**Pneumatic manipulator for heavy pipe: product brief**

**Who needs it, and why**
- Pipe shops feed short, thick-walled steel pipes to machines and racks. A hall crane is slow and can't hold a pipe at an angle.
- We want a floor-standing, hand-guided pneumatic manipulator with a pipe gripper, worked by one person.

**The load**
- Rating: 435 kg at 4,500 mm from the column's axis.
- Steel pipes 305 mm across and 1.73 m long. They are parallel for 980 mm from the tail, then taper to the nose.

**Targets**
- Serve all round the column, inward to 1.3 m.
- Raise the pipe by at least 1.6 m, starting from timbers no higher than 200 mm.
- Tilt the nose at least 25° down and 5° up.
- Raise or lower a balanced load by hand with no more than 150 N, at any height.
- When parked, stay put against a 150 N push at the gripper's middle.
- Keep stop, up and down within a standing operator's reach at every height.

**Safety**
- Lost air must neither drop nor release the pipe.
- The gripper must not open under a hanging load.
- If the load is lost, the arm may rise by 0.3 m at most.
- Proof load: 1.25 times the rating.

**Site**
- Dry indoor hall with a concrete floor; 5.5 m clear height.
- Base within 1.0 x 1.0 m; machine no heavier than 2,000 kg.
- Air is the only power: 7 to 8 bar through G1/2, 500 normal litres a minute, for one full lift a minute.

**Making it**
- 30 a year, by a steel fabricator with its own machine shop.
- This volume pays for no casting or moulding tools. Bars of 640 mm and longer don't fit the lathe.

**Design reasoning**

## What 435 kg does at 4.5 m

At the full rating, the pipe weighs 4.27 kN, which is 19.2 kN m at the column. I allow 230 kg for the gripper, 130 for the forearm and 320 for the arms. The tipping moment then comes to about 38 kN m, and the bending at an elbow 2.28 m from the load to about 16 kN m. These two moments size the structure. The 150 N limit on hand force decides how the load rises.

## Four choices

| Question | Chosen | Alternative | Why it loses |
|---|---|---|---|
| What carries the pipe? | Rigid arm | Rope balancer | The pipe hangs 822 mm below its tilt pin. At 30° it would swing 411 mm back under the rope |
| How does it rise? | Parallelogram, 1,920 mm links | Carriage on a mast | Rollers 400 mm apart carry 95 kN each; 1% drag is 1.9 kN, against 150 N |
| Which lift cylinder? | 320 bore, 400 mm lever | 250 bore | It gives 32 kN where 49 is needed, so it wants a lever of about 610 and a stroke of 700 |
| How is it gripped? | Two pairs of jaws, 444 mm apart | One pair | One pair holds 112 mm of pipe; two let its centre of mass stray 222 mm each way |

## Column, arms and elbow

A 300 x 8 tube stands on a 900 mm square base. The head turns on a hollow spindle, 140 mm across at the lower bearing, where 38 kN m gives 141 MPa. The two arms are 250 x 160 x 6 box tubes with pins 370 mm apart. Boxes suit them because a forearm turned sideways twists them.

The links (1,920), the elbow's offset (300) and the forearm (2,280) add up to 4,500 mm. The elbow swings 150° each way, which brings the load in to 1,166 mm. Its 100 mm spindle sees 16 kN m / 98,200 mm³ = 163 MPa. A gooseneck puts the swivel 598 mm below the forearm's top, so the pipe's axis is 1.0 m up when the arms are level.

## One pressure for every height

The cylinder pulls down a rear lever. Its annulus of 78,460 mm² gives 53.4 kN at the regulated 0.68 MPa. Arm and gripper alone should float on about 0.365 MPa, to be set on the machine. The pipe adds 435 x 9.81 x 4.8 / 78,460 = 0.26, so the rated load hovers on 0.63 MPa.

The lever's pin sits 12 mm above the arm's axis. The force ratio then stays between 4.77 and 4.82 from 21° down to 25° up, which is about 100 N at the tool. The cylinder could take the arms to 37°, where the ratio would reach 5.04 and the load would feel 0.5 kN heavy. So the limiter stops them at 30°, with the pipe's axis 1.96 m up. There the ratio is 4.88 and the load feels 0.2 kN heavy, so the buttons move it over the last stretch.

## Holding and tilting the pipe

One 160-bore cylinder per jaw pair pushes a crosshead down with 14 kN. Links draw both jaws in, and the crosshead's pad bears on top. The shoes sit 27° below the pipe's middle and carry 4.27 / (4 sin 27°) = 2.35 kN each from the weight of a centred pipe; the clamping force comes on top.

| Axis | Needs | Has |
|---|---|---|
| Slew | Hand; 150 N parked | Brake 950 N m, or 211 N at 4.5 m |
| Lift | 49 kN, about 50 at the top | 53.4 kN |
| Elbow | Hand; 150 N parked | Brake 760 N m, or 330 N at the tool |
| Swivel | Hand | Brake 95 N m |
| Tilt at 30° | Pipe 1.75 kN m, about 2.0 with the gripper | 8.0 kN x 0.262 m = 2.1 kN m at 7 bar |

Springs apply the brakes and air releases them. Their torques assume a friction of 0.4.

## Pieces at thirty a year

| Family | Material | Process | What it asks of the shape |
|---|---|---|---|
| Column, arms, crossbeam | S355 tube | Sawn, milled | In arms and crossbeam, sleeves welded through both walls |
| Head, elbow bracket, forearm, carriers | S355 plate | Laser or plasma, welded | Flat plates; bearing seats finished after welding |
| Slew and elbow spindles, pins | 42CrMo4 | Turned; headless pins ground | Lengths within the lathe |
| Swivel housing | C45 | Turned, milled | Deep grooves in the housing, to spare the shaft |
| Lift barrel | S355 tube | Sawn, honed | Lead-ins for the seals |
| Piston, end plugs | Aluminium 6061-T6 | Turned | Grooves for O-rings |
| Stroke-limiter rod | C45 bar | Turned, threaded | One diameter throughout; 604 mm, within the lathe |
| Cabinets, covers | DC01, 2 mm | Laser, folded | Simple trays |
| Grip pads | NBR sheet | Cut, bonded | Flat pads |

Bearings, valves, brake cylinders, and the tilt and clamp cylinders are bought.

## Air across three turning joints

Slew is endless, so a 16 mm hose rises through the spindle to a rotary union. The elbow is limited, and a loop of conduit is enough. The swivel is endless again and needs six lines: supply, brake, up, down, set-down and no-pipe. They cross in six grooves between O-rings. All logic is pneumatic.

With the pipe level, the operator's handle hangs lowest and lands first. It rises in slots and works a valve that cuts "down" and "open". If the arms settle on it without air, I estimate 10.4 kN. Its 60 x 60 x 8 arm then sees 10.4 kN x 615 mm / 22,700 mm³ = 280 MPa, so it is S355.

## Building and servicing

1. Anchor and level the column; bolt on neck, brake disc and spindle.
2. Fit the head on its bearings, then the arms, elbow bracket and lift cylinder.
3. Hang the forearm, swivel and gripper; mount the cabinets and run the hoses.
4. Set the elbow plumb with the jack screws at the lower root pin, set the pressures, and proof-load.

The slew disc is in halves and comes off sideways. Two bleed valves with gauges empty the lift cylinder and the reservoir. Hand releases empty the tilt and clamp cylinders.

## Check against the brief

The model doesn't have the changes called for below yet: it still lacks the oil cylinder, the limiter's washer and the stronger rod locks, and still has the lift cylinder's pins in their old places.

- **435 kg at 4,500 mm:** the reach is met with the arms level, and shrinks to 4,240 mm at the top. The load is to be tested: before seal friction, the lift needs 49 of its 53.4 kN with the arms level and about 50 at the top.
- **Inward to 1.3 m, all round:** met, 1,166 mm.
- **1.6 m lift from 200 mm timbers:** 1.66 m from about 150 mm by geometry, but from 200 mm timbers only 7 mm is to spare. From those, 1.6 m is missed at the rated load: the pipe's weight bends the column, which alone lowers the pipe by about 11 mm; arms and forearm add to that. Before release, the whole sag must be worked out and made up by a washer between the limiter's rod and its head; 5 mm raises the stop by about 26 mm at the pipe. The force is to be tested: about 50 of the 53.4 kN at 1.6 m, before seal friction. The handle stops the pipe from going lower.
- **Tilt:** 30° down and 10° up by geometry. To be tested at the rated load, which takes nearly all of the pull at 30° when centred. With its centre of mass on the tail's side of the tilt pin, it would ask for more. But with all shoes on the parallel length, the pin is at most 0.70 m from the tail, and the modelled pipe's centre of mass about 0.81 m, so it stays on the nose's side.
- **150 N by hand:** about 100 N, plus friction to be tested, until the pipe's axis is 1.8 m up. Missed above that, where it grows to 0.2 kN at the limiter's stop, 1.96 m up. The stop can't sit much lower: a pipe raised by 1.6 m from 200 mm timbers has its axis at 0.2 + 0.153 + 1.6 = 1.953 m. Before release, the pins at both ends of the lift cylinder must be worked out anew to keep within 150 N up to there, friction and the oil cylinder's drag included.
- **Parked, 150 N:** met sideways, 211 N at worst with the assumed friction. Missed up or down: the trapped air yields by a few centimetres and springs back. That isn't staying put; the oil cylinder under "Lost load" must hold it, but yield at little more than 150 N at the gripper. Locked fast, it would hide leaking or bled air and drop the load on release. At the pipe's nose, 1.08 m off the swivel, 88 N turns it.
- **Controls in reach:** one of each lies between 0.65 and 1.95 m. To be tested at the top with shorter operators; if they can't press them, the lowest stations must move down the handle.
- **Lost air:** a blocking valve, check valves and rod locks hold lift, tilt and jaws. To be tested. With the centre of mass under one jaw pair, the pipe pushes that pair's rod back with about 11 kN, friction aside, against its lock's 10: a stronger lock is needed before release.
- **No release under load:** the jaws open only near the empty pressure. To be tested.
- **Lost load, 0.3 m:** missed. A dump valve shortens the rise, but I estimate 0.5 to 0.6 m. Before release, a closed oil cylinder beside the lift cylinder must stop it, through a valve that shuts when the arm rises too fast. Its size has to be worked out, and its drag adds to the hand force.
- **Proof load:** to be tested at rest on trapped air, near 0.69 MPa. The regulator can't lift that much.
- **Clear height:** met, 4.79 m of 5.5 m.
- **Base:** met, 900 mm of 1,000 mm.
- **Concrete floor:** not shown. 38 kN m / (2 x 0.8 m) pulls two anchors with 24 kN each; the buyer must name the slab's thickness and strength, so that they can be worked out.
- **Pipe parallel for 980 mm:** met, the shoes span 444 + 112 = 556 mm.
- **Mass:** estimated at 1,530 kg of 2,000 kg; to be weighed.
- **Air:** met. A full lift takes 32.8 l x 7.3 = 239 normal litres; jaws and tilt bring it to under 350. At 500 a minute, the lift alone takes about 29 s.
- **Supply thread:** met, G1/2.
- **No casting tools, short lathe:** met. No made piece is cast or moulded, and the longest turned one, the limiter's rod, is 604 mm against 640.

design.py (build123d, millimetres) builds the pieces and their assembly, and ends with product, the parts list, where each made piece names the folder of its shop programs. Its other words: bodies: what moves as one, the first standing still; joins: how the copies of a body hold; joints: a tree, each at 0 in the pose drawn; stops: copies that meet at the end of a range; loops: pins that close a linkage; cables: drawn only; order: each copy with the way it comes from, and how far; show: about six seconds of the product at work; stands: false if it is held, hung or bolted down; mounted: what a wall, door or bench holds; carries: the load of its use; yearly: how many are made in a year; spec: the ratings, loads, sizes and flows of such a product; drives: what moves each axis; tools: tool points with their payload; tolerances: datums, sizes and fits that matter, by piece. Part 1 of 7:

FILE: design.py
"""Pneumatic column manipulator, 435 kg at 4,500 mm, with a two-pair pipe gripper."""

import math

from build123d import *


# ---------------------------------------------------------------- pose and ranges
SLEW, LIFT, ELBOW, SWIVEL = -7, 16, 92, -40
LIFT_LOW, LIFT_HIGH = -33, 30  # the arm's own, between the limiter's stops
CYLINDER_HIGH = 37  # how far up the lift cylinder's stroke could take the arm
LIFT_SET = -14  # the limiter's nut can be run up to here, to keep the tool over a bench or rack
ELBOW_SWING, JAW_STROKE = 150, 70
TILT_DOWN, TILT_UP = -30, 10  # of the pipe's nose
PAYLOAD, AIR_BAR, MOST_BAR, LIFT_BAR = 435, 7, 8, 6.8

# ---------------------------------------------------------------- fits and threads
WELD_GAP = 0.3  # a cut hole over the tube that is welded into it
HOLE_PLAY = 0.5  # a cut hole over what only passes through it
PIN_PLAY = 2  # a cut hole behind a bored one
PIN_FIT = 0.04  # off a pin in an H7 bore
CHEEK_PLAY = 0.2  # a seat that is bored before its plate is welded in on a mandrel
BEARING_FIT = 0.03  # interference of a bearing ring, about m6 on a shaft and N7 in a bore
BUSH_FIT = 0.06  # interference of a bush in an H7 seat
PRESS_FIT = 0.07  # interference of a spindle in its sleeve
LEAD_IN, EDGE_BREAK = 0.5, 0.3
PILOT_FIT = 0.1  # off a centring spigot
END_PLAY = 0.3
FORK_PLAY = 0.8  # a side, between cheeks that are welded on or left as rolled
PITCH = {4: 0.7, 5: 0.8, 6: 1, 8: 1.25, 10: 1.5, 12: 1.75, 16: 2, 20: 2.5, 24: 3}
CLEAR = {5: 5.5, 6: 6.6, 8: 9, 10: 11, 12: 13.5, 16: 17.5, 20: 22}
SUNK = 2.24  # a countersink over its screw's diameter
PORT, SMALL_PORT, PORT_PITCH = 20, 12, 1.5  # air fittings, M20 x 1.5 and M12 x 1.5
G_HALF, G_PITCH = 20.96, 1.814  # ISO 228 G1/2
NIPPLE, NIPPLE_PITCH = 8, 1  # grease nipples DIN 71412

# ---------------------------------------------------------------- base, column and neck
BASE, BASE_T, ANCHOR_PITCH, ANCHOR_HOLE = 900, 30, 800, 30  # anchors
JACKS = 4  # levelling screws, between the anchors
GUSSET_T, GUSSET_H, GUSSET_TOP, GUSSET_FOOT = 15, 530, 275, 450
GUSSET_KNEE = 110
COLUMN_D, COLUMN_WALL = 300, 8
INLET_Z, INLET_TURN = 1100, 150  # air inlet
HAND_HOLE, HAND_COLLAR_D, HAND_COLLAR_R, HAND_COLLAR_L, HAND_PCD, HAND_SCREWS, HAND_COVER_T = 100, 140, 120, 40, 120, 6, 25
FLANGE_Z, FLANGE_D, FLANGE_T, FLANGE_PCD, FLANGE_BOLTS = 2330, 410, 20, 362, 12
COLUMN_L = FLANGE_Z - FLANGE_T - BASE_T
COLUMN_RIB_T, NECK_RIB_T, NECK_RIBS = 10, 12, 6
NECK_D, NECK_BORE, NECK_H, NECK_SPIGOT, NECK_SEAT = 225, 140, 270, 190, 150
NECK_Z = FLANGE_Z + FLANGE_T
DISC_T, SLEW_DISC_D = 10, 380
SPINDLE_Z = NECK_Z + NECK_H
SLEW_DISC_TOP = SPINDLE_Z + DISC_T
DISC_RING_D, DISC_RING_T, SLEW_DISC_PCD, SLEW_DISC_SCREWS, DISC_SPLIT = 275, 12, 252, 12, 0.5

# ---------------------------------------------------------------- slew bearing
SLEW_LOWER, SLEW_UPPER = (140, 190, 32), (110, 170, 38)  # ISO 355: 32928 and 32022
SLEW_SEAL, SLEW_NUT = (160, 190, 15), (105, 140, 18, 2)  # DIN 3760 seal; KM21 locknut
SPINDLE_FLANGE_T, SPINDLE_PCD, SPINDLE_SCREWS, SPINDLE_BORE, SPINDLE_PILOT_L = 20, 198, 12, 31, 15
SCREW_STRETCH, WEDGE_WASHER = 55, (17, 25.4, 3.4)  # the plain hole above each thread in the neck
SLEW_LOWER_Z, SLEW_UPPER_Z = 2692, 2975
SHOULDER_R, FLANGE_R, SLEW_SPACER_T = 6, 4, 8
UNION_THREAD, UNION_PITCH, UNION_SCREW_PITCH, UNION_SPACER, UNION_RISE = 33, 2, 80, (7, 12, 38), 22
UNION_EAR_W, UNION_EAR_T, UNION_EAR_HOLE = 30, 8, 18
HEAD_CAP_D, HEAD_CAP_T, HEAD_CAP_PITCH = 184, 6, 205

# ---------------------------------------------------------------- head
HUB_D, HUB_BORE, HUB_Z = 220, 160, 2668
TABLE_Z, TABLE_X, TABLE_Y, TABLE_T, TABLE_HOLE = 3040, 115, 205, 25, 176
TABLE_BAR_T, TABLE_BAR_H = 20, 60
UPRIGHT_T, UPRIGHT_R, UPRIGHT_SCREW_PITCH = 25, 82, 56
HEAD_Y = TABLE_Y + UPRIGHT_T
DOUBLER_T, DOUBLER_W, PLUMB = 25, 90, 3  # plumb: how far the lower pin can be shifted each way
ADJUSTER_X, ADJUSTER, ADJUSTER_SCREW = 52, (40, 40, 30), (16, 70)
HEAD_TIE, HEAD_TIE_AT = (60, 15), (-75, 170)
HEAD_RIB_X, HEAD_RIB_T = 45, 15
RAIL_Z, RAIL_T, RAIL_H, RAIL_L, SHELF_T = (2805, 2965), 20, 50, 390, 8
SHELF_HOLE = (135, -175)
FOOT_X, FOOT_Z, FOOT_ARM_T, FOOT_LUG_T = -400, 2700, 20, 50

# ---------------------------------------------------------------- parallelogram
LOWER_Z, ARM_PITCH, LINK = 3355, 370, 1920
ARM_W, ARM_H, ARM_WALL, ARM_R, ARM_TAIL, ARM_CAP_T = 250, 160, 6, 12, 68, 5
MAIN_PIN, SMALL_PIN, CLEVIS_PIN = 50, 30, 20
PIVOT = (50, 90, 28)  # sealed spherical roller bearing BS2-2210-2RS
SLEEVE_D, SLEEVE_BORE, SPACER_L, SPACER_D, SEAT_DEPTH = 110, 80, 34, 62, 30
BUSH, JAW_BUSH = (30, 36, 22, 44, 3), (20, 24, 14, 30, 2)  # bore, seat, length, flange, flange thickness
LIMITER_BUSH, LINK_BUSH, LUG_BUSH = (50, 56, 25, 62, 3), (20, 23, 20), (30, 34, 25)
BUSH_SLEEVE_BORE = 32
CHEEK_T, CHEEK_TOP, CHEEK_R = 20, 135, 75
UPPER_BOSS, LOWER_BOSS = (230, 25), (150, 20)
HUMP_T, HUMP_TOP = 6, 125
LEVER_X, LEVER_Z, LEVER_PIN = -400, 12, 60  # with the pin so high, one pressure balances within 1% from 21 degrees down, where the handle lands, to 26 degrees up
HOUSING_D, HOUSING_L, HOUSING_PCD, LEVER_CAP_T, LEVER_CAP_SPIGOT = 120, 40, 105, 6, 5
TIE_X, TIE_Y, TIE_W, TIE_T, TIE_SLEEVE_D = 480, 148, 90, 15, 55
KEEPER_T, KEEPER_SCREW_PITCH = 6, 22
KEEPER_D, KEEPER_REACH = {MAIN_PIN: 70, SMALL_PIN: 42}, {MAIN_PIN: 42, SMALL_PIN: 31}
CONDUIT_D, CLIP_RISE, CLIP_OFFSET, CLIP_T = 35, 22, 33, 3
ARM_CLIPS = [495 + 410 * k for k in range(4)]

# ---------------------------------------------------------------- stroke limiter
LIMITER_Y, LIMITER_FOOT, LIMITER_AT = 240, (215, 2805), (320, -112)
LIMITER_D, LIMITER_PITCH, LIMITER_HOLE, LIMITER_BAR_T, LIMITER_PLATE_T = 30, 3.5, 30.5, 20, 30
BLOCK_D, BLOCK_W, BLOCK_FLATS, BOSS_D, BOSS_BORE = 110, 76, 90, 90, 52
BLOCK_COVER_D, BLOCK_COVER_T, BLOCK_COVER_PCD = 88, 4, 70
CLEVIS_W, CLEVIS_L = 44, 75
LIMITER_NUT, JAM_NUT_Z, LIMITER_HEAD = (46, 15), 132, (44, 8)
BUFFER_D, BUFFER_T, BUFFER_GIVE, STOP_COLLAR_D = 44, 10, 4, 36  # each buffer sits round a collar of the block, which takes the load once it has given

# ---------------------------------------------------------------- lift cylinder
BORE, BARREL_WALL, ROD_D = 320, 5, 50
TIE_PLATE, TIE_PLATE_T, TIE_PLATE_Z, TIE_ROD_PITCH = 330, 20, 125, 270
PLUG_T, PLUG_SPIGOT, PLUG_PORT_R = 5, 14, 95
DUMP_AT, DUMP_THREAD, DUMP_PITCH, DUMP_BORE = (-67, 67), 33, 2, 25
PISTON_T, ROD_RECESS, PISTON_SINK, ROD_RING_Z = 35, 10, 6, 28
OVERTRAVEL = 10  # the least that is left to the piston when the limiter meets a buffer
SEAL_LEAD = (1.2, 4.5)  # 15 degrees, wherever a seal enters a bore
GLAND_D, GLAND_H, GLAND_BORE = 90, 35, 58
ROD_SEAL_T, ROD_BUSH_T, WIPER_T = 8, 30, 7
PISTON_SEAL, GUIDE_BAND = (BORE - 14, 8, 22), (BORE - 5, 12, 5)  # root diameter, width, height on the piston
EYE_D, EYE_W, EYE_L = 100, 60, 65

# ---------------------------------------------------------------- elbow
NOSE, NOSE_Y, NOSE_T = 300, 148, 12
NOSE_BACK, NOSE_FRONT, NOSE_LOW, NOSE_BROW, NOSE_TOP = -70, 420, -45, 175, 430
NOSE_BAR_W, NOSE_BAR_T, FLOOR_BACK, FRONT_T, DECK_Z, BRACE_T = 90, 15, 112, 10, 80, 12
NOSE_STRIP, NOSE_RIB = (70, 8), (240, 28, 12)
ELBOW_HUB_D, ELBOW_HUB_BORE, ELBOW_HUB_LOW, ELBOW_HUB_TOP, ELBOW_HUB_PCD = 180, 130, -135, 120, 165
ELBOW_LOWER, ELBOW_UPPER = (100, 150, 32), (95, 145, 32)  # ISO 355: 32020 and 32019
ELBOW_SEAL, ELBOW_NUT = (125, 150, 12), (90, 120, 16, 2)  # DIN 3760 seal; KM18 locknut
ELBOW_LOWER_Z, ELBOW_UPPER_Z, ELBOW_PRESS_D = -121, 70, 102
ELBOW_DISC_D, ELBOW_DISC_T, ELBOW_HOLE_R, ELBOW_HOLE_D, ELBOW_HOLES = 320, 15, 147, 10, 45
ELBOW_TOP, ELBOW_CAP_D, ELBOW_CAP_T, ELBOW_CAP_PCD, ELBOW_CAP_SCREWS = 122, 176, 20, 62, 6
DOWEL, FINGER_R, FINGER_T = (12, 36), (44, 106), 25
CAP_NIPPLE = (50, 43)
STOP_PAD, STOP_Z, BRIDGE, BRIDGE_R = (34, 40, 25), 146, (140, 20), 120

# ---------------------------------------------------------------- forearm
FOREARM, FORE_Z, FORE_W = 2280, -167, 156
FORE_TAIL, FORE_ROOT, FORE_TIP, FORE_ROOT_H, FORE_TIP_H = -68, 140, 1742, 190, 152
FORE_BLOCK, FORE_BLOCK_WALL, FORE_BLOCK_R, ROOT_PLATE_T, ROOT_PLATE_LIP, ROOT_PLATE_HOLE = 160, 8, 16, 25, 3, 90
FORE_T, FORE_SIDE_T, TAIL_T, TAIL_TOP = 6, 5, 10, -20
FORE_TAPER = math.degrees(math.atan2(FORE_ROOT_H - FORE_TIP_H, FORE_TIP - FORE_ROOT))
FORE_SLEEVE_LOW, SPINDLE_HEAD = -194, (114, 12)
FORE_CLIPS = [162 + 362 * k for k in range(5)]
GOOSE_D, GOOSE_WALL, GOOSE_R, GOOSE_START, DROP = 140, 6, 450, 1540, 598
GOOSE_CLIPS, GOOSE_SOCKET_Z = (38, 86), 20
TONGUE = (80, 70)

# ---------------------------------------------------------------- swivel
TOOL_FLANGE_D, TOOL_PCD, TOOL_SCREWS, TOOL_FLANGE_T = 215, 188, 8, 20
GOOSE_FLANGE_T, GOOSE_COLLAR_D, GOOSE_COLLAR_H, HOUSING_PILOT = 28, 168, 80, 120
SWIVEL_D, SWIVEL_L, SWIVEL_FLANGE_T, SWIVEL_DISC_D, SWIVEL_DISC_PCD = 130, 210, 30, 265, 117
SWIVEL_LOWER, SWIVEL_UPPER = (70, 100, 20), (55, 90, 23)  # ISO 355: 32914 and 32011
SWIVEL_SEAL, SWIVEL_NUT = (80, 100, 10), (50, 70, 11, 1.5)  # DIN 3760 seal; KM10 locknut
SWIVEL_LOWER_Z, SWIVEL_UPPER_Z = -198, -41
# Behind each tapered bearing's cup: the bore of the shoulder, and how deep it runs to clear the cage
CAGE_ROOM = {SLEW_LOWER: (178, 8), SLEW_UPPER: (HUB_BORE, 8), ELBOW_LOWER: (138, 8), ELBOW_UPPER: (134, 8), SWIVEL_LOWER: (93, 5), SWIVEL_UPPER: (82, 5)}
AIR_LINES, AIR_LAND, AIR_TOP, AIR_PITCH, AIR_HOLE_R, CROSS_HOLE = 6, 68, -64, 18, 16.5, 5
AIR_GROOVES = [AIR_TOP - AIR_PITCH * k for k in range(AIR_LINES)]
RING_GROOVES = [AIR_TOP - AIR_PITCH * (k - 0.5) for k in range(AIR_LINES + 1)]
SWIVEL_HUB_D, SWIVEL_HUB_Z, SWIVEL_POCKET_D, SWIVEL_POCKET_Z, SWIVEL_SPIGOT = 105, -224, 50, -210, 90
PORT_TURN, PORT_FLAT_R, PORT_FLAT_W, PORT_FLAT_RUN = 125, 64, 20, 2

# ---------------------------------------------------------------- brakes; measured from the disc's face
BRAKE_W, BRAKE_L, BRAKE_BORE, BRAKE_FORCE = 95, 120, 80, 7000  # slew and elbow
SWIVEL_BRAKE_W, SWIVEL_BRAKE_L, SWIVEL_BRAKE_BORE, SWIVEL_BRAKE_FORCE = 76, 90, 63, 2200
BRAKE_Z, BRAKE_PITCH, BRAKE_PLATE_T, BRAKE_GAP, LINING_D, LINING_T = 24, 56, 12, 1, 40, 5
BRAKE_FLOAT, GUIDE_D = 2, 10  # room for the O-rings that a calliper floats on; its shoulder screws
CALLIPER_W, CALLIPER_SCREW_X, BREATHER = 40, 56, 5
ANGLE, ANGLE_W, ANGLE_HEEL, ANGLE_SCREW_Z, ANGLE_SCREW_PITCH = (90, 60, 10), 80, 50, 40, 40
ELBOW_ANGLE, ELBOW_HEEL = (100, 65, 10), 58
ANGLE_Z = BRAKE_Z + BRAKE_L + BRAKE_FLOAT
CHOCK_Z, CHOCK_T, CHOCK_Y, CHOCK_W, CHOCK_TIP = 40, 20, BRAKE_W / 2 + 0.5, 28, 20  # what takes a calliper's drag
SLEW_BRAKE_R, ELBOW_BRAKE_R, SWIVEL_BRAKE_R, SWIVEL_BRAKE_TURN = 170, ELBOW_HEEL + TAIL_T - FORE_TAIL, 108, -25
TOOL_Z = -SWIVEL_L - DISC_T - BRAKE_Z - SWIVEL_BRAKE_L - TOOL_FLANGE_T

# ---------------------------------------------------------------- gripper neck, tilt and crossbeam
STEM_D, STEM_FOOT_D, STEM_FLANGE_BORE, STEM_GUSSET_T, STEM_GUSSET_H = 75, 65, 45, 8, 72
STEM_BLOCK, STEM_BLOCK_H, YOKE_Z = 100, 80, -515
YOKE_Y, YOKE_T, YOKE_BACK_T, YOKE_FRONT = 83, 25, 30, -20
ROOF_Z, ROOF_W, ROOF_T, SADDLE_Y, SADDLE_T = -674, 76, 12, 54, 12
SADDLE_FRAME, SADDLE_RISE, SADDLE_FACE_T, SADDLE_GUSSET, SADDLE_GUSSET_TURN = (120, 110, 6, 16), 8, 3, (64, 55), 60
BEAM_Z, BEAM_L, BEAM_W, BEAM_WALL, BEAM_R, BEAM_CAP_T, BEAM_SLEEVE_D = -768, 1010, 100, 4, 8, 5, 50
TILT_X, TILT_Y, TILT_Z, TRUNNION_Z = -252, 118, -85, -480  # the tilt cylinder stands behind the beam, in the lee of the valve box
TILT_BORE, TILT_ROD, TILT_W, TILT_CAP, TILT_PISTON = 125, 32, 135, 28, 25
LUG_R, LUG_FOOT = 30, (80, 20)
TRUNNION, SUPPORT, SUPPORT_PITCH = (160, 25, 25), (50, 75, 28.5), 50  # ISO 15552: MT5 with TM, TD, TL; AT4 with FN, UL, NH; TH
TILT_CLEVIS = (30, 55, 54, 110, 38)  # ISO 8140 for M27 x 2: slot and pin, width, slot's depth, neck, nose

# ---------------------------------------------------------------- jaw carriers; heights from the beam's axis
CARRIER_X, CARRIER_T = 222, 12
CLAMP_PLATE, CLAMP_BOLTS = 170, (120, 124)
CARRIER_RIB_X, CARRIER_RIB_T = 26, 8
CASE_X, CASE_Y, CASE_CORNER, CASE_TOP, CASE_LOW = 170, 98, 47, -164, -420
POSTS, POST_D = (290, 76), 22
COVER_T, COVER_GLAND, COVER_TOP_SCREWS, COVER_LOW_SCREWS = 2, (66, -238), (-105, 0, 105), (-90, 90)
CLAMP_BORE, CLAMP_W, CLAMP_L, CLAMP_PITCH = 160, 176, 155, 140
ROD_LOCK = (70, 90, 62)  # between the forks
FORK_X, FORK_T = 38, 12
JAW_PIVOT, JAW_PIN, JAW_W, JAW_T, JAW_R = (128, -354), (180, -550), 62, 8, 28
JAW_LEAN, JAW_RUN, JAW_BEND_R, JAW_BEND, JAW_TIP, JAW_BACK_T = 14, 300, 300, 52, 35, 5
JAW_SLEEVE_D = 35
SHOE, SHOE_T, SHOE_ANGLE, SHOE_PAD_T = (112, 84), 10, 27, 8
JAW_LINK, JAW_LINK_W, JAW_LINK_T, CROSSHEAD_PIN_Y = 160, 38, 20, 40
LINK_SLOT = JAW_LINK_T + 1
CROSSHEAD_T, CROSSHEAD_W, CROSSHEAD_H, CROSSHEAD_SLOT, CROSSHEAD_PAD_T = 60, 120, 110, 70, 10
PIPE_D, PIPE_Z, PIPE_WALL = 305, -822, 24
PIPE_ROWS = [(-650, 305), (330, 305), (520, 292), (710, 264), (905, 222), (1075, 165)]
CROSSHEAD_Z = PIPE_Z + PIPE_D / 2 + CROSSHEAD_PAD_T
CROSSHEAD_PIN_Z = JAW_PIN[1] - math.sqrt(JAW_LINK**2 - (JAW_PIN[0] - CROSSHEAD_PIN_Y) ** 2)
PIN_HEAD = (28, 8)
PIN_FLATS = 24
PIPE_VALVE, PIPE_VALVE_SCREWS, PIPE_TUBE_X = (18, 26, 45), (14, 34), -115

# ---------------------------------------------------------------- handle
HANDLE_ARM, POST_Y, POST_W, POST_D_Y, POST_TOP, POST_LOW = 60, 645, 60, 40, -415, -1890
HANDLE_WALL, HANDLE_TUBE_WALL = 3, 2
HANDLE_ARM_WALL, HANDLE_ARM_R = 8, 12  # hot-finished box tube EN 10210
HANDLE_PLATE, HANDLE_PLATE_LOW, POST_SCREW_PITCH, POST_PLUG_T = (76, 280, 10), -105, 150, 4
HANDLE_LIFT, HANDLE_PLUNGER, SLIDER_D, SLIDER_FLANGE, SLIDER_PLAY = 10, 10, 20, (36, 5), 0.2
HANDLE_PLATE_Y = POST_Y - SLIDER_PLAY - HANDLE_PLATE[2]
HANDLE_D, HANDLE_R, HANDLE_X, HANDLE_TOP, HANDLE_LOW = 32, 64, 335, -1040, -1872
HANDLE_Y = POST_Y + POST_D_Y + HANDLE_D / 2
HANDLE_TAB, POST_SLEEVE = (40, 46, 12), (11, 20, 50)
TAB_SCREW_Z = (HANDLE_TOP - 42, HANDLE_LOW + 42)
POST_SCREW_Z = (YOKE_Z + POST_SCREW_PITCH / 2, YOKE_Z - POST_SCREW_PITCH / 2)
HANDLE_BAR_X, HANDLE_BAR = 250, (30, 8)
STATION, STATION_X, STATION_SCREW_PITCH, BUTTON_PITCH = (80, 115, 75), 225, 80, 36
STATION_Z = (-1208, -1392, -1640)  # the lowest two, behind the pipe

# ---------------------------------------------------------------- cabinet and valve box: width, height, depth
CABINET, CABINET_X, CABINET_Z = (430, 530, 185), 115, 2915
VALVE_BOX, VALVE_BOX_AT = (340, 420, 128), (-245, -285, -437)
BOX_T, DOOR_D, DOOR_GAP, TRIM_T, PANEL_T = 2, 22, 1, 12, 6
HINGE_INSET, HINGE_SCREW, HINGE_PILOT, LOCK_INSET, LOCK_D = 75, 11, 3.3, 45, 20
RATING_PLATE, RATING_PLATE_AT = (170, 110, 1, 4), (-30, -145)
DOOR_SWING, LOCK_TURN, TONGUE_Z, CATCH = 158, 90, -28, (15, 40, 3)
CABINET_SCREWS = [(x, z - CABINET_Z) for x in (-175, 175) for z in RAIL_Z]
VALVE_BOX_SCREWS = [(x, y) for x in (-110, 110) for y in (-78, 90)]
BIG_GLAND, GLAND = 42, 32
CABINET_GLANDS = [(BIG_GLAND, 110, 1, 55), (GLAND, 0, 1, 55), (GLAND, -130, 1, 55), (GLAND, 120, -1, 55), (GLAND, 20, -1, 55)]  # size, across, top or bottom, out
VALVE_BOX_GLANDS = [(GLAND, -30, -1, 55), (GLAND, -110, -1, 55), (GLAND, 50, -1, 55)]
VALVE_BOX_BACK_GLANDS = [(-105, 145), (-40, 145)]
# Places on the panels
UNIT_PITCH, SPOOL_PITCH, LOGIC_PITCH, TANK_PITCH, FOOT_T = 84, 120, 64, 340, 5
SPOOL_VALVES = ("Supply valve", "Load valve", "Selector valve", "Jaw valve", "Latch valve", "Stop valve", "Tilt valve", "Brake valve")
LINE_VALVES = ("Check valve", "Safety valve")
LOGIC_VALVES = ("Memory valve", "Part valve", "Overload valve", "Delay valve", "Shuttle valve", "And valve", "Not valve", "Grip valve", "Quick exhaust valve", "Bleed valve")
SPOOL_STEP, LOGIC_STEP = 36, 26
CABINET_ROW, BOX_ROW = [(LOGIC_STEP * k - 175, -195) for k in range(6)], [(LOGIC_STEP * k - 125, -135) for k in range(6)]
CABINET_UNITS = {"Reservoir": [(-115, 50)], "Filter regulator": [(-5, 160)], "Precision regulator": [(-5, -18)], "Load regulator": [(-5, -118)], "Piloted regulator": [(115, 180)],
                 **{name: [(72 + SPOOL_STEP * k, 52)] for k, name in enumerate(SPOOL_VALVES[:3])}, **{name: [(72 + SPOOL_STEP * k, -90)] for k, name in enumerate(LINE_VALVES)},
                 **{name: [place] for name, place in zip(LOGIC_VALVES[:4], CABINET_ROW)}, "Shuttle valve": CABINET_ROW[4:],
                 "Pilot tank": [(100, -200)], "Bleed valve": [(150, -60), (150, -142)]}
VALVE_BOX_UNITS = {**{name: [(SPOOL_STEP * (k - 2), -5)] for k, name in enumerate(SPOOL_VALVES[3:])}, "Precision regulator": [(58, 145)], "Two hand block": [(92, -130)],
                   "Shuttle valve": BOX_ROW[:3], "And valve": BOX_ROW[3:], "Grip valve": [(-130, 5)], "Not valve": [(-104, 5)], "Quick exhaust valve": [(104, 5), (130, 5)]}


def swung(x, z, angle):
    """A point of an arm, seen from its pin, with the arm raised by the angle."""
    c, s = math.cos(math.radians(angle)), math.sin(math.radians(angle))
    return Vector(x * c - z * s, 0, x * s + z * c)


def cylinder_line(angle):
    return Vector(-FOOT_X, 0, LOWER_Z + ARM_PITCH - FOOT_Z) + swung(LEVER_X, LEVER_Z, angle)


def limiter_line(angle):
    return Vector(-LIMITER_FOOT[0], 0, LOWER_Z - LIMITER_FOOT[1]) + swung(*LIMITER_AT, angle)


def tilt_line(angle):
    return Vector(TILT_X, 0, TRUNNION_Z - BEAM_Z) - swung(TILT_X, TILT_Z, angle)


SHORTEST, LONGEST = cylinder_line(CYLINDER_HIGH).length, cylinder_line(LIFT_LOW).length
BARREL_Z = TIE_PLATE_Z + TIE_PLATE_T + PLUG_T
BARREL_L = math.ceil(LONGEST - SHORTEST) + PISTON_T + 2 * (PLUG_SPIGOT + OVERTRAVEL)
ROD_L = round(SHORTEST - EYE_L - (BARREL_Z + PLUG_SPIGOT + OVERTRAVEL + PISTON_T - ROD_RECESS))
LIMITER_L = round(limiter_line(LIFT_HIGH).length + BLOCK_FLATS / 2 + BUFFER_T - CLEVIS_L, 1)
STOP_NUT_Z, STOP_NUT_HIGH = [limiter_line(angle).length - BLOCK_FLATS / 2 - BUFFER_T - LIMITER_NUT[1] for angle in (LIFT_LOW, LIFT_SET)]
LIMITER_THREAD = math.ceil(STOP_NUT_HIGH + LIMITER_NUT[1] - CLEVIS_L) + 4
TILT_TRAVEL = [tilt_line(angle).length - tilt_line(0).length for angle in (TILT_DOWN, TILT_UP)]
TILT_STROKE = TILT_TRAVEL[1] - TILT_TRAVEL[0]

# ================================================================ sketch and feature helpers
UP = (Align.CENTER, Align.CENTER, Align.MIN)
DOWN = (Align.CENTER, Align.CENTER, Align.MAX)


def outline(*corners):
    """Adds a polygon to the open sketch; a corner's third number is its radius."""
    Polygon(*[c[:2] for c in corners], align=None)
    for c in corners:
        if len(c) > 2:
            fillet(vertices().sort_by_distance((c[0], c[1], 0))[0], c[2])


def half_section(*corners, rounded=()):
    """The sketch of a turned piece, as radius and height; a corner's third number is its chamfer, or in rounded its radius."""
    points = []
    for before, c, after in zip(corners[-1:] + corners[:-1], corners, corners[1:] + corners[:1]):
        here = Vector(c[:2])
        points += [here + (Vector(n[:2]) - here).normalized() * c[2] for n in (before, after)] if len(c) > 2 else [here]
    with BuildSketch(Plane.XZ) as section:
        Polygon(*[(p.X, p.Y) for p in points], align=None)
        for r, z, radius in rounded:
            fillet(vertices().sort_by_distance((r, z, 0))[0], radius)
    return section.sketch


def groove(radius, root, low, width):
    """The four corners of a groove, rising along a half section."""
    return (radius, low), (root, low), (root, low + width), (radius, low + width)


def folded(points, thickness, radius):
    """The section of a folded strip: the points are its inside, and it turns left at each."""
    line = [Vector(p) for p in points]
    normals = [(b - a).normalized().cross(Vector(0, 0, 1)) for a, b in zip(line, line[1:])]
    outer = [p + (m + n) * (thickness / (1 + m.dot(n))) for p, m, n in zip(line, normals[:1] + normals, normals + normals[-1:])]
    with BuildSketch() as section:
        with BuildLine():
            FilletPolyline(*line, radius=radius)
            FilletPolyline(*outer, radius=radius + thickness)
            Line(line[0], outer[0])
            Line(line[-1], outer[-1])
        make_face()
    return section.sketch


def sink(d, depth):
    """A hole down from each open location."""
    Cylinder(d / 2, depth, align=DOWN, mode=Mode.SUBTRACT)


def drilled(d, depth):
    """A blind hole that ends in the drill's point."""
    sink(d, depth)
    with Locations((0, 0, -depth)):
        Cone(0, d / 2, 0.3 * d, align=DOWN, mode=Mode.SUBTRACT)


def tap(d, depth):
    """A blind thread down from each open location, drilled three pitches deeper."""
    sink(d, depth)
    sink(round(d - PITCH[d], 1), depth + 3 * PITCH[d])


def countersink(screw, depth):
    sink(CLEAR[screw], depth)
    Cone(0, SUNK * screw / 2, SUNK * screw / 2, align=DOWN, mode=Mode.SUBTRACT)


def holes(d, *places):
    """Round holes in the open sketch."""
    with Locations(*places):
        Circle(d / 2, mode=Mode.SUBTRACT)


def lead_in(d, axis=Axis.Z):
    """Chamfers the mouths of the bores of one size, on the face toward the axis."""
    chamfer(edges().filter_by(GeomType.CIRCLE).filter_by(lambda e: e.is_closed and abs(2 * e.radius - d) < 1e-4).group_by(axis)[-1], LEAD_IN)


def circle_of(count, pcd, start=0):
    return [(pcd / 2 * math.cos(a), pcd / 2 * math.sin(a)) for a in (math.radians(start + 360 * k / count) for k in range(count))]


def grid(dx, dy):
    return [(x * dx / 2, y * dy / 2) for x in (-1, 1) for y in (-1, 1)]


def pin_holes(pin, x, y, turn, bore=None):
    """A pin's bore in the open sketch, with its keeper's two threads on the side given by turn (0 is up)."""
    holes(bore or pin, (x, y))
    holes(6, *[Pos(x, y) * Rot(0, 0, -turn) * Pos(s * KEEPER_SCREW_PITCH / 2, KEEPER_REACH[pin]) for s in (-1, 1)])


FACING = {"+z": Rot(0, 0, 0), "-z": Rot(180, 0, 0), "+y": Rot(0, 0, 180) * Rot(90, 0, 0), "-y": Rot(90, 0, 0),
          "+x": Location(Plane.YZ), "-x": Rot(0, 0, 180) * Location(Plane.YZ)}


def at(x, y, z, facing="+z"):
    """A place whose own z points the given way; where that is level, its own y points up."""
    return Pos(x, y, z) * FACING[facing]


# ================================================================ plain shapes that many pieces share
def plate(length, width, thickness, radius=0):
    with BuildPart() as p:
        with BuildSketch():
            RectangleRounded(length, width, radius) if radius else Rectangle(length, width)
        extrude(amount=thickness)
    return p.part


def ring(inside, outside, length):
    with BuildPart() as p:
        with BuildSketch():
            Circle(outside / 2)
            Circle(inside / 2, mode=Mode.SUBTRACT)
        extrude(amount=length)
    return p.part


def turned_ring(inside, outside, length, lead=0.5):
    with BuildPart() as p:
        revolve(half_section((inside / 2, 0, lead), (outside / 2, 0, lead), (outside / 2, length, lead), (inside / 2, length, lead)), Axis.Z)
    return p.part


def dressed(blank, thickness):
    """A sheet piece that neither the tumbler nor a vise takes: its cut edges are broken by hand, with a belt file"""
    with BuildPart() as p:
        add(blank)
        cuts = p.faces().filter_by(lambda face: face.area < thickness * face.outer_wire().length / 2)
        chamfer(cuts.edges().filter_by(lambda edge: edge.length > 2 * thickness + 10), EDGE_BREAK)
    return p.part


def box_tube(width, height, wall, radius, length):
    with BuildPart() as p:
        with BuildSketch():
            RectangleRounded(width, height, radius)
            RectangleRounded(width - 2 * wall, height - 2 * wall, radius - wall, mode=Mode.SUBTRACT)
        extrude(amount=length)
    return p.part


def shaped_plate(thickness, *corners):
    with BuildPart() as p:
        with BuildSketch():
            outline(*corners)
        extrude(amount=thickness)
    return p.part


def end_cap(width, height, radius, thickness):
    """Closes a box tube; the small hole vents it."""
    with BuildPart() as p:
        with BuildSketch():
            RectangleRounded(width, height, radius)
            holes(thickness, (0, -height / 2 + 18))
        extrude(amount=thickness)
    return p.part


def ground_pin(d, length, tapped_ends=(0, 1)):
    """A pivot pin, tapped for the screws of its keepers."""
    with BuildPart() as p:
        r = (d - PIN_FIT) / 2
        revolve(half_section((0, 0), (r, 0, 2), (r, length, 2), (0, length)), Axis.Z)
        with Locations(*[(at(0, 0, 0, "-z"), at(0, 0, length))[k] for k in tapped_ends]):
            tap(10, 22)
    return p.part


# ================================================================ base, column and neck
def make_base_plate():
    with BuildPart() as p:
        with BuildSketch():
            RectangleRounded(BASE, BASE, 20)
            holes(ANCHOR_HOLE, *grid(ANCHOR_PITCH, ANCHOR_PITCH))
            holes(20, *circle_of(JACKS, ANCHOR_PITCH))
        extrude(amount=BASE_T)
    return p.part


def make_column():
    with BuildPart() as p:
        add(ring(COLUMN_D - 2 * COLUMN_WALL, COLUMN_D, COLUMN_L))
        with Locations(at(COLUMN_D / 2, 0, INLET_Z - BASE_T, "+x")):
            sink(HAND_COLLAR_D + WELD_GAP, COLUMN_D / 2)
    return p.part


def make_hand_collar():
    """Rims the hand hole, through which the supply hose is drawn out and joined"""
    with BuildPart() as p:
        add(ring(HAND_HOLE, HAND_COLLAR_D, HAND_COLLAR_L))
        with Locations((0, 0, HAND_COLLAR_L)), PolarLocations(HAND_PCD / 2, HAND_SCREWS):
            tap(8, 18)
    return p.part


def make_hand_cover():
    """The inlet valve screws into its outside and the hose into its inside"""
    with BuildPart() as p:
        with BuildSketch():
            Circle(HAND_COLLAR_D / 2)
            holes(G_HALF, (0, 0))
            holes(CLEAR[8], *circle_of(HAND_SCREWS, HAND_PCD))
        extrude(amount=HAND_COVER_T)
    return p.part


def make_base_gusset():
    r = COLUMN_D / 2
    return shaped_plate(GUSSET_T, (r, 200), (r + 115, 0), (GUSSET_FOOT, 0), (GUSSET_FOOT, GUSSET_KNEE, 30), (GUSSET_TOP, GUSSET_H, 30), (r, GUSSET_H))


def make_column_flange():
    """Also the neck's flange; the neck's spigot centres both."""
    with BuildPart() as p:
        with BuildSketch():
            Circle(FLANGE_D / 2)
            holes(NECK_SPIGOT, (0, 0))
            holes(CLEAR[20], *circle_of(FLANGE_BOLTS, FLANGE_PCD))
        extrude(amount=FLANGE_T)
    return p.part


def make_column_rib():
    r, out = COLUMN_D / 2, FLANGE_D / 2 - 5
    return shaped_plate(COLUMN_RIB_T, (r, 0), (r, -90), (r + 20, -90), (out, -62), (out, 0))


def make_neck():
    """The spindle sits straight on its faced end. The threads lie deep, so that the screws stretch over five diameters and keep their tension."""
    spigot, foot = (NECK_SPIGOT - WELD_GAP) / 2, -FLANGE_T - 8
    with BuildPart() as p:
        revolve(half_section((NECK_BORE / 2, foot), (spigot, foot, 1), (spigot, 0), (NECK_D / 2, 0), (NECK_D / 2, NECK_H, 1),
                             (NECK_SEAT / 2, NECK_H, 1), (NECK_SEAT / 2, NECK_H - 20), (NECK_BORE / 2, NECK_H - 20)), Axis.Z)
        with Locations((0, 0, NECK_H)), PolarLocations(SPINDLE_PCD / 2, SPINDLE_SCREWS):
            drilled(CLEAR[16], SCREW_STRETCH)
            tap(16, SCREW_STRETCH + 36)
    return p.part


def make_neck_rib():
    r = NECK_D / 2
    return shaped_plate(NECK_RIB_T, (r, 0), (FLANGE_D / 2 - 15, 0), (FLANGE_D / 2 - 15, 20), (r + 42, 152, 8), (r, 152))


DISC_SCREWS = circle_of(SLEW_DISC_SCREWS, SLEW_DISC_PCD, 180 / SLEW_DISC_SCREWS)


def make_disc_ring():
    """Carries the brake disc, outside the spindle's screws; welded from below, flush with the neck's end"""
    with BuildPart() as p:
        with BuildSketch():
            Circle(DISC_RING_D / 2)
            holes(NECK_D + WELD_GAP, (0, 0))
            holes(8, *DISC_SCREWS)
        extrude(amount=DISC_RING_T)
    return p.part


def make_slew_disc():
    """One of two halves, which come off sideways with the head in place."""
    with BuildPart() as p:
        with BuildSketch():
            Circle(SLEW_DISC_D / 2)
            holes(NECK_D + HOLE_PLAY, (0, 0))
            split(bisect_by=Plane.YZ.offset(DISC_SPLIT / 2))
        extrude(amount=DISC_T)
        with Locations(*[(x, y, DISC_T) for x, y in DISC_SCREWS if x > 0]):
            countersink(8, DISC_T)
    return p.part


def on_shaft(bearing):
    return (bearing[0] + BEARING_FIT) / 2


def in_bore(bearing):
    return (bearing[1] - BEARING_FIT) / 2


def spindle_top(lower, upper, nut, lower_z, upper_z, top):
    """From the lower bearing's shoulder to the threaded end: two seats, a relief and the locknut's thread."""
    waist, nut_z, relief = (lower[0] + upper[0]) / 4, upper_z + upper[2] - 1, 2 * nut[3]
    return ((on_shaft(lower), lower_z), (on_shaft(lower), lower_z + lower[2] + 2, 0.5), (waist, lower_z + lower[2] + 2), (waist, upper_z - 4), (on_shaft(upper), upper_z - 4),
            (on_shaft(upper), nut_z - relief, 0.5), (nut[0] / 2 - nut[3], nut_z - relief), (nut[0] / 2 - nut[3], nut_z), (nut[0] / 2, nut_z), (nut[0] / 2, top, nut[3]))


def make_slew_spindle():
    """Hollow for the supply hose. The moment is greatest at the lower bearing, so its shoulder is rounded and the waist tapers"""
    pilot, top, lower, upper = (NECK_SEAT - PILOT_FIT) / 2, TABLE_Z - SPINDLE_Z, SLEW_LOWER_Z - SPINDLE_Z, SLEW_UPPER_Z - SPINDLE_Z
    land, shoulder = SLEW_SEAL[0] / 2, lower - SLEW_SPACER_T
    seats = spindle_top(SLEW_LOWER, SLEW_UPPER, SLEW_NUT, lower, upper, top)
    with BuildPart() as p:
        revolve(half_section((SPINDLE_BORE / 2, -SPINDLE_PILOT_L), (pilot, -SPINDLE_PILOT_L, 1), (pilot, 0), (NECK_D / 2, 0), (NECK_D / 2, SPINDLE_FLANGE_T, 1), (land, SPINDLE_FLANGE_T), (land, shoulder, 1),
                             (on_shaft(SLEW_LOWER), shoulder), seats[1][:2], *seats[4:], (SPINDLE_BORE / 2, top),
                             rounded=[(land, SPINDLE_FLANGE_T, FLANGE_R), (on_shaft(SLEW_LOWER), shoulder, SHOULDER_R)]), Axis.Z)
        with Locations((0, 0, SPINDLE_FLANGE_T)), PolarLocations(SPINDLE_PCD / 2, SPINDLE_SCREWS):
            sink(CLEAR[16], SPINDLE_FLANGE_T)
        with Locations((0, 0, top)):
            sink(UNION_THREAD, 24)
    return p.part


def make_slew_spacer():
    """Clears the shoulder's radius and gives the lower cone a flat seat"""
    bore, rim = (SLEW_LOWER[0] + END_PLAY) / 2, SLEW_SEAL[0] / 2 - 1
    with BuildPart() as p:
        revolve(half_section((bore, 0, SHOULDER_R), (rim, 0), (rim, SLEW_SPACER_T, 0.5), (bore, SLEW_SPACER_T)), Axis.Z)
    return p.part


# ================================================================ head
def nipple_seat(outside, lower, lower_z):
    """Just over a hub's lower bearing."""
    return at(outside / 2, 0, lower_z + lower[2] + 16, "+x")


def cup_shoulder(bearing, z, inward, bore):
    """From the back of a bearing's cup, round the room for its cage, to the housing's own bore."""
    d, depth = CAGE_ROOM[bearing]
    return [(in_bore(bearing), z), (d / 2, z)] + ([(d / 2, z + inward * depth), (bore / 2, z + inward * depth)] if d > bore else [])


def bearing_hub(outside, bore, low, top, lower, lower_z, upper, upper_z):
    """A tube with a seat at each end for two opposed tapered roller bearings; the upper one is greased from its cap."""
    with BuildPart() as p:
        revolve(half_section((in_bore(lower), low, 1), (outside / 2, low, 1), (outside / 2, top, 1), (in_bore(upper), top, 1),
                             *cup_shoulder(upper, upper_z, -1, bore), *cup_shoulder(lower, lower_z + lower[2], 1, bore)[::-1]), Axis.Z)
        with Locations(nipple_seat(outside, lower, lower_z)):
            sink(NIPPLE, 10)
            sink(NIPPLE - NIPPLE_PITCH, outside / 2)
    return p.part


def make_head_hub():
    return bearing_hub(HUB_D, HUB_BORE, 0, TABLE_Z - HUB_Z, SLEW_LOWER, SLEW_LOWER_Z - HUB_Z, SLEW_UPPER, SLEW_UPPER_Z - HUB_Z)


UPRIGHT_SCREWS = [UPRIGHT_SCREW_PITCH * (k - 1.5) for k in range(4)]
HEAD_CAP_SCREWS = [(0, s * HEAD_CAP_PITCH / 2) for s in (-1, 1)]
UNION_SCREWS = [(0, s * UNION_SCREW_PITCH / 2) for s in (-1, 1)]


def make_table():
    with BuildPart() as p:
        with BuildSketch():
            Rectangle(2 * TABLE_X, 2 * TABLE_Y)
            holes(TABLE_HOLE, (0, 0))
            holes(8, *HEAD_CAP_SCREWS)
        extrude(amount=TABLE_T)
        with Locations(*[at(x, y, TABLE_T / 2, way) for x in UPRIGHT_SCREWS for y, way in ((TABLE_Y, "+y"), (-TABLE_Y, "-y"))]):
            tap(12, 24)
    return p.part


def make_table_bar():
    return plate(2 * TABLE_Y, TABLE_BAR_H, TABLE_BAR_T)


SPACER_SEAT = SPACER_D + CHEEK_PLAY


def make_upright():
    """Measured from the lower pin, which passes freely; the upper pin's spacer bears in it. Its screws only locate it; welds carry the arm."""
    low = TABLE_Z - LOWER_Z
    with BuildPart() as p:
        with BuildSketch():
            outline(*[(s * x, z) for s in (1, -1) for x, z in ((TABLE_X, low), (TABLE_X, low + TABLE_T + TABLE_BAR_H), (UPRIGHT_R, ARM_PITCH))[::s]])
            with Locations((0, ARM_PITCH)):
                Circle(UPRIGHT_R)
            holes(SPACER_D + 2 * PLUMB, (0, 0))
            holes(SPACER_SEAT, (0, ARM_PITCH))
            holes(CLEAR[12], *[(x, low + TABLE_T / 2) for x in UPRIGHT_SCREWS])
        extrude(amount=UPRIGHT_T)
    return p.part


def make_head_tie():
    """Joins the uprights between the two arms."""
    return plate(2 * TABLE_Y, *HEAD_TIE)


def pin_bar(width, thickness, pin, bore):
    """A bar with a pin at each end, one arm pitch apart."""
    with BuildPart() as p:
        with BuildSketch():
            with Locations((0, ARM_PITCH / 2)):
                SlotCenterToCenter(ARM_PITCH, width, rotation=90)
            pin_holes(pin, 0, 0, 0, bore)
            pin_holes(pin, 0, ARM_PITCH, 180, bore)
        extrude(amount=thickness)
        lead_in(bore)
    return p.part


def make_doubler():
    """Hangs on the upper pin and carries the lower one, between two screws."""
    return pin_bar(DOUBLER_W, DOUBLER_T, MAIN_PIN, MAIN_PIN)


def make_adjuster_block():
    """Its screw swings the doubler, and so sets the elbow's axis plumb on the finished machine."""
    with BuildPart() as p:
        Box(*ADJUSTER, align=UP)
        with Locations(at(ADJUSTER[0] / 2, 0, ADJUSTER[2] / 2, "+x")):
            sink(ADJUSTER_SCREW[0], ADJUSTER[0])
    return p.part


def make_head_rib():
    hub = math.sqrt((HUB_D / 2) ** 2 - HEAD_RIB_X**2)
    return shaped_plate(HEAD_RIB_T, (hub, 0), (hub, -340), (160, -340), (HEAD_Y, -285), (HEAD_Y, 0))


def make_cabinet_rail():
    with BuildPart() as p:
        with BuildSketch():
            Rectangle(RAIL_L, RAIL_H)
            holes(8, *{(x, 0) for x, _ in CABINET_SCREWS})
        extrude(amount=RAIL_T)
    return p.part


def make_cabinet_shelf():
    """The supply hose runs down through it."""
    rib = HEAD_RIB_X + HEAD_RIB_T
    with BuildPart() as p:
        with BuildSketch():
            outline((rib, -HEAD_Y), (300, -HEAD_Y), (300, -205), (100, -100), (rib, -100))
            holes(24, SHELF_HOLE)
        extrude(amount=SHELF_T)
    return p.part


FOOT_Y, SMALL_SEAT = FOOT_LUG_T / 2 + BUSH[4] + END_PLAY, SMALL_PIN + CHEEK_PLAY


def make_foot_arm():
    """Measured from the cylinder's foot pin."""
    hub = -FOOT_X - math.sqrt((HUB_D / 2) ** 2 - FOOT_Y**2)
    with BuildPart() as p:
        with BuildSketch():
            outline((-45, -40, 8), (200, -40), (hub, HUB_Z + 2 - FOOT_Z), (hub, 235), (hub - 35, 235), (215, 135, 40), (125, 50, 15), (-45, 50, 8))
            pin_holes(SMALL_PIN, 0, 0, 90, SMALL_SEAT)
        extrude(amount=FOOT_ARM_T)
        lead_in(SMALL_SEAT)
    return p.part


def make_limiter_bar():
    with BuildPart() as p:
        with BuildSketch():
            back = -LIMITER_FOOT[0] - HEAD_RIB_X - HEAD_RIB_T
            outline((back, -35), (30, -35, 20), (30, 28, 20), (-35, 28), (-105, 95), (back, 95))
            holes(CLEVIS_PIN, (0, 0))
        extrude(amount=LIMITER_BAR_T)
        lead_in(CLEVIS_PIN)
    return p.part


def make_brake_seat():
    with BuildPart() as p:
        with BuildSketch():
            Rectangle(ANGLE_W, ANGLE[1])
            holes(10, *[(s * ANGLE_SCREW_PITCH / 2, ANGLE_SCREW_Z - ANGLE[1] / 2) for s in (-1, 1)])
        extrude(amount=SLEW_BRAKE_R - ANGLE_HEEL - HUB_D / 2)
    return p.part

def make_slew_chock():
    """Measured from the brake cylinder's axis; forks round it and takes its drag into the hub."""
    side = [(-100, CHOCK_Y + CHOCK_W - 6), (-85, CHOCK_Y + CHOCK_W + 8), (CHOCK_TIP, CHOCK_Y + CHOCK_W / 2, 5), (CHOCK_TIP, CHOCK_Y), (-CHOCK_Y - 1, CHOCK_Y)]
    with BuildPart() as p:
        with BuildSketch():
            outline(*[(c[0], -c[1], *c[2:]) for c in side], *side[::-1])
            holes(HUB_D, (-SLEW_BRAKE_R, 0))
        extrude(amount=CHOCK_T)
    return p.part


def make_head_cap():
    """Covers the slew bearing and turns the rotary union with the head"""
    with BuildPart() as p:
        with BuildSketch():
            Circle(HEAD_CAP_D / 2)
            SlotCenterToCenter(HEAD_CAP_PITCH, 30, rotation=90)
            holes(44, (0, 0))
            holes(CLEAR[8], *HEAD_CAP_SCREWS)
            holes(6, *UNION_SCREWS)
        extrude(amount=HEAD_CAP_T)
    return p.part


def make_union_spacer():
    """A drive pin: it turns the union's body through a rubber bush, which slides on it, so the body rides on its own stem alone"""
    return ring(*UNION_SPACER)


# ================================================================ parallelogram
def arm(clips):
    with BuildPart() as p:
        with BuildSketch(Plane.YZ.offset(-ARM_TAIL)):
            RectangleRounded(ARM_W, ARM_H, ARM_R)
            RectangleRounded(ARM_W - 2 * ARM_WALL, ARM_H - 2 * ARM_WALL, ARM_R - ARM_WALL, mode=Mode.SUBTRACT)
        extrude(amount=LINK + 2 * ARM_TAIL)
        chamfer(p.faces().filter_by(Axis.X).edges(), EDGE_BREAK)  # the sawn ends are dressed by hand
        with BuildSketch(Plane.XZ):
            with Locations((0, 0), (LINK, 0)):
                Circle((SLEEVE_D + WELD_GAP) / 2)
            with Locations((TIE_X, 0)):
                Circle((TIE_SLEEVE_D + WELD_GAP) / 2)
        extrude(amount=ARM_W, both=True, mode=Mode.SUBTRACT)
        for x in clips:
            with Locations(at(x, CLIP_OFFSET, -ARM_H / 2, "-z")):
                sink(6, ARM_WALL)
    return p.part


def make_upper_arm():
    return arm([])


def make_lower_arm():
    return arm(ARM_CLIPS)


def make_arm_cap():
    return end_cap(ARM_W - 4, ARM_H - 4, ARM_R - 2, ARM_CAP_T)


ROOT_FACE, NOSE_FACE = HEAD_Y - SPACER_L, NOSE_Y + NOSE_T + NOSE_BAR_T - SPACER_L


def bearing_sleeve(face):
    """face: how far the outer faces of its two bearings stand from the middle."""
    half, seat = face + SEAT_DEPTH - PIVOT[2], in_bore(PIVOT)
    with BuildPart() as p:
        revolve(half_section((seat, -half, 1), (SLEEVE_D / 2, -half, 1), (SLEEVE_D / 2, half, 1), (seat, half, 1), (seat, half - SEAT_DEPTH),
                             (SLEEVE_BORE / 2, half - SEAT_DEPTH), (SLEEVE_BORE / 2, SEAT_DEPTH - half), (seat, SEAT_DEPTH - half)), Axis.Z)
    return p.part


def make_root_sleeve():
    return bearing_sleeve(ROOT_FACE)


def make_nose_sleeve():
    return bearing_sleeve(NOSE_FACE)


def make_pivot_spacer():
    """Goes onto the pin from outside, through the cheek, up to the inner ring; faced to suit the width of its welded fork."""
    return turned_ring(MAIN_PIN + PILOT_FIT, SPACER_D, SPACER_L - PILOT_FIT, 1)


def bush_sleeve(outside, bore, length, bush):
    """A sleeve with a seat at each end for a flanged bush."""
    seat, deep = bush[1] / 2, bush[2] + 1
    with BuildPart() as p:
        revolve(half_section((seat, 0, 0.5), (outside / 2, 0, 1), (outside / 2, length, 1), (seat, length, 0.5), (seat, length - deep),
                             (bore / 2, length - deep), (bore / 2, deep), (seat, deep)), Axis.Z)
    return p.part


TIE_SLEEVE_Y = TIE_Y - BUSH[4] - END_PLAY


def make_tie_sleeve():
    return bush_sleeve(TIE_SLEEVE_D, BUSH_SLEEVE_BORE, 2 * TIE_SLEEVE_Y, BUSH)


def make_lever_cheek():
    with BuildPart() as p:
        with BuildSketch():
            outline((LEVER_X, LEVER_Z - CHEEK_R), (-175, LEVER_Z - CHEEK_R, 60), (-95, -118, 40), (110, -118, 40), (200, -58, 40), (300, -58), (425, 35, 8), (425, 60, 8),
                    (200, 60, 40), (72, CHEEK_TOP, 15), (-60, CHEEK_TOP, 15), (LEVER_X, LEVER_Z + CHEEK_R))
            with Locations((LEVER_X, LEVER_Z)):
                Circle(CHEEK_R)
            holes(SLEEVE_D + WELD_GAP, (0, 0))
            holes(HOUSING_D + WELD_GAP, (LEVER_X, LEVER_Z))
        extrude(amount=CHEEK_T)
    return p.part


def hump_blank():
    """Boxes the two lever cheeks together over the upper arm's root."""
    with BuildPart() as p:
        extrude(folded([(147, ARM_H / 2), (70, HUMP_TOP), (-60, HUMP_TOP), (-200, HUMP_TOP - 15)], HUMP_T, 14), amount=ARM_W)
    return p.part


def make_hump():
    return dressed(hump_blank(), HUMP_T)


def make_upper_boss():
    return ring(SLEEVE_D + WELD_GAP, *UPPER_BOSS)


def make_lower_boss():
    return ring(SLEEVE_D + WELD_GAP, *LOWER_BOSS)


def make_lever_housing():
    with BuildPart() as p:
        add(turned_ring(2 * in_bore(PIVOT), HOUSING_D, HOUSING_L, 1))
        with Locations((0, 0, HOUSING_L)), PolarLocations(HOUSING_PCD / 2, 4, 45):
            tap(6, 12)
    return p.part


def make_lever_cap():
    spigot = (PIVOT[1] - PILOT_FIT) / 2
    with BuildPart() as p:
        revolve(half_section((0, 0), (SLEEVE_BORE / 2, 0), (SLEEVE_BORE / 2, -LEVER_CAP_SPIGOT), (spigot, -LEVER_CAP_SPIGOT, 0.5), (spigot, 0),
                             (HOUSING_D / 2, 0), (HOUSING_D / 2, LEVER_CAP_T, 1), (0, LEVER_CAP_T)), Axis.Z)
        with Locations((0, 0, LEVER_CAP_T)), PolarLocations(HOUSING_PCD / 2, 4, 45):
            sink(CLEAR[6], LEVER_CAP_T)
    return p.part


LEVER_END = ARM_W / 2 + HOUSING_L - LEVER_CAP_SPIGOT


def make_lever_pin():
    shoulder, seat, body = LEVER_END - PIVOT[2], on_shaft(PIVOT), (LEVER_PIN - PIN_FIT) / 2
    with BuildPart() as p:
        revolve(half_section((0, -LEVER_END), (seat, -LEVER_END, 1), (seat, -shoulder), (body, -shoulder, 1), (body, shoulder, 1), (seat, shoulder), (seat, LEVER_END, 1), (0, LEVER_END)), Axis.Z)
    return p.part


def make_tie_link():
    return pin_bar(TIE_W, TIE_T, SMALL_PIN, SMALL_PIN)


def make_root_pin():
    return ground_pin(MAIN_PIN, 2 * (HEAD_Y + DOUBLER_T))


def make_nose_pin():
    return ground_pin(MAIN_PIN, 2 * (NOSE_Y + NOSE_T + NOSE_BAR_T))


def make_tie_pin():
    return ground_pin(SMALL_PIN, 2 * (TIE_Y + TIE_T))


def make_foot_pin():
    return ground_pin(SMALL_PIN, 2 * (FOOT_Y + FOOT_ARM_T))
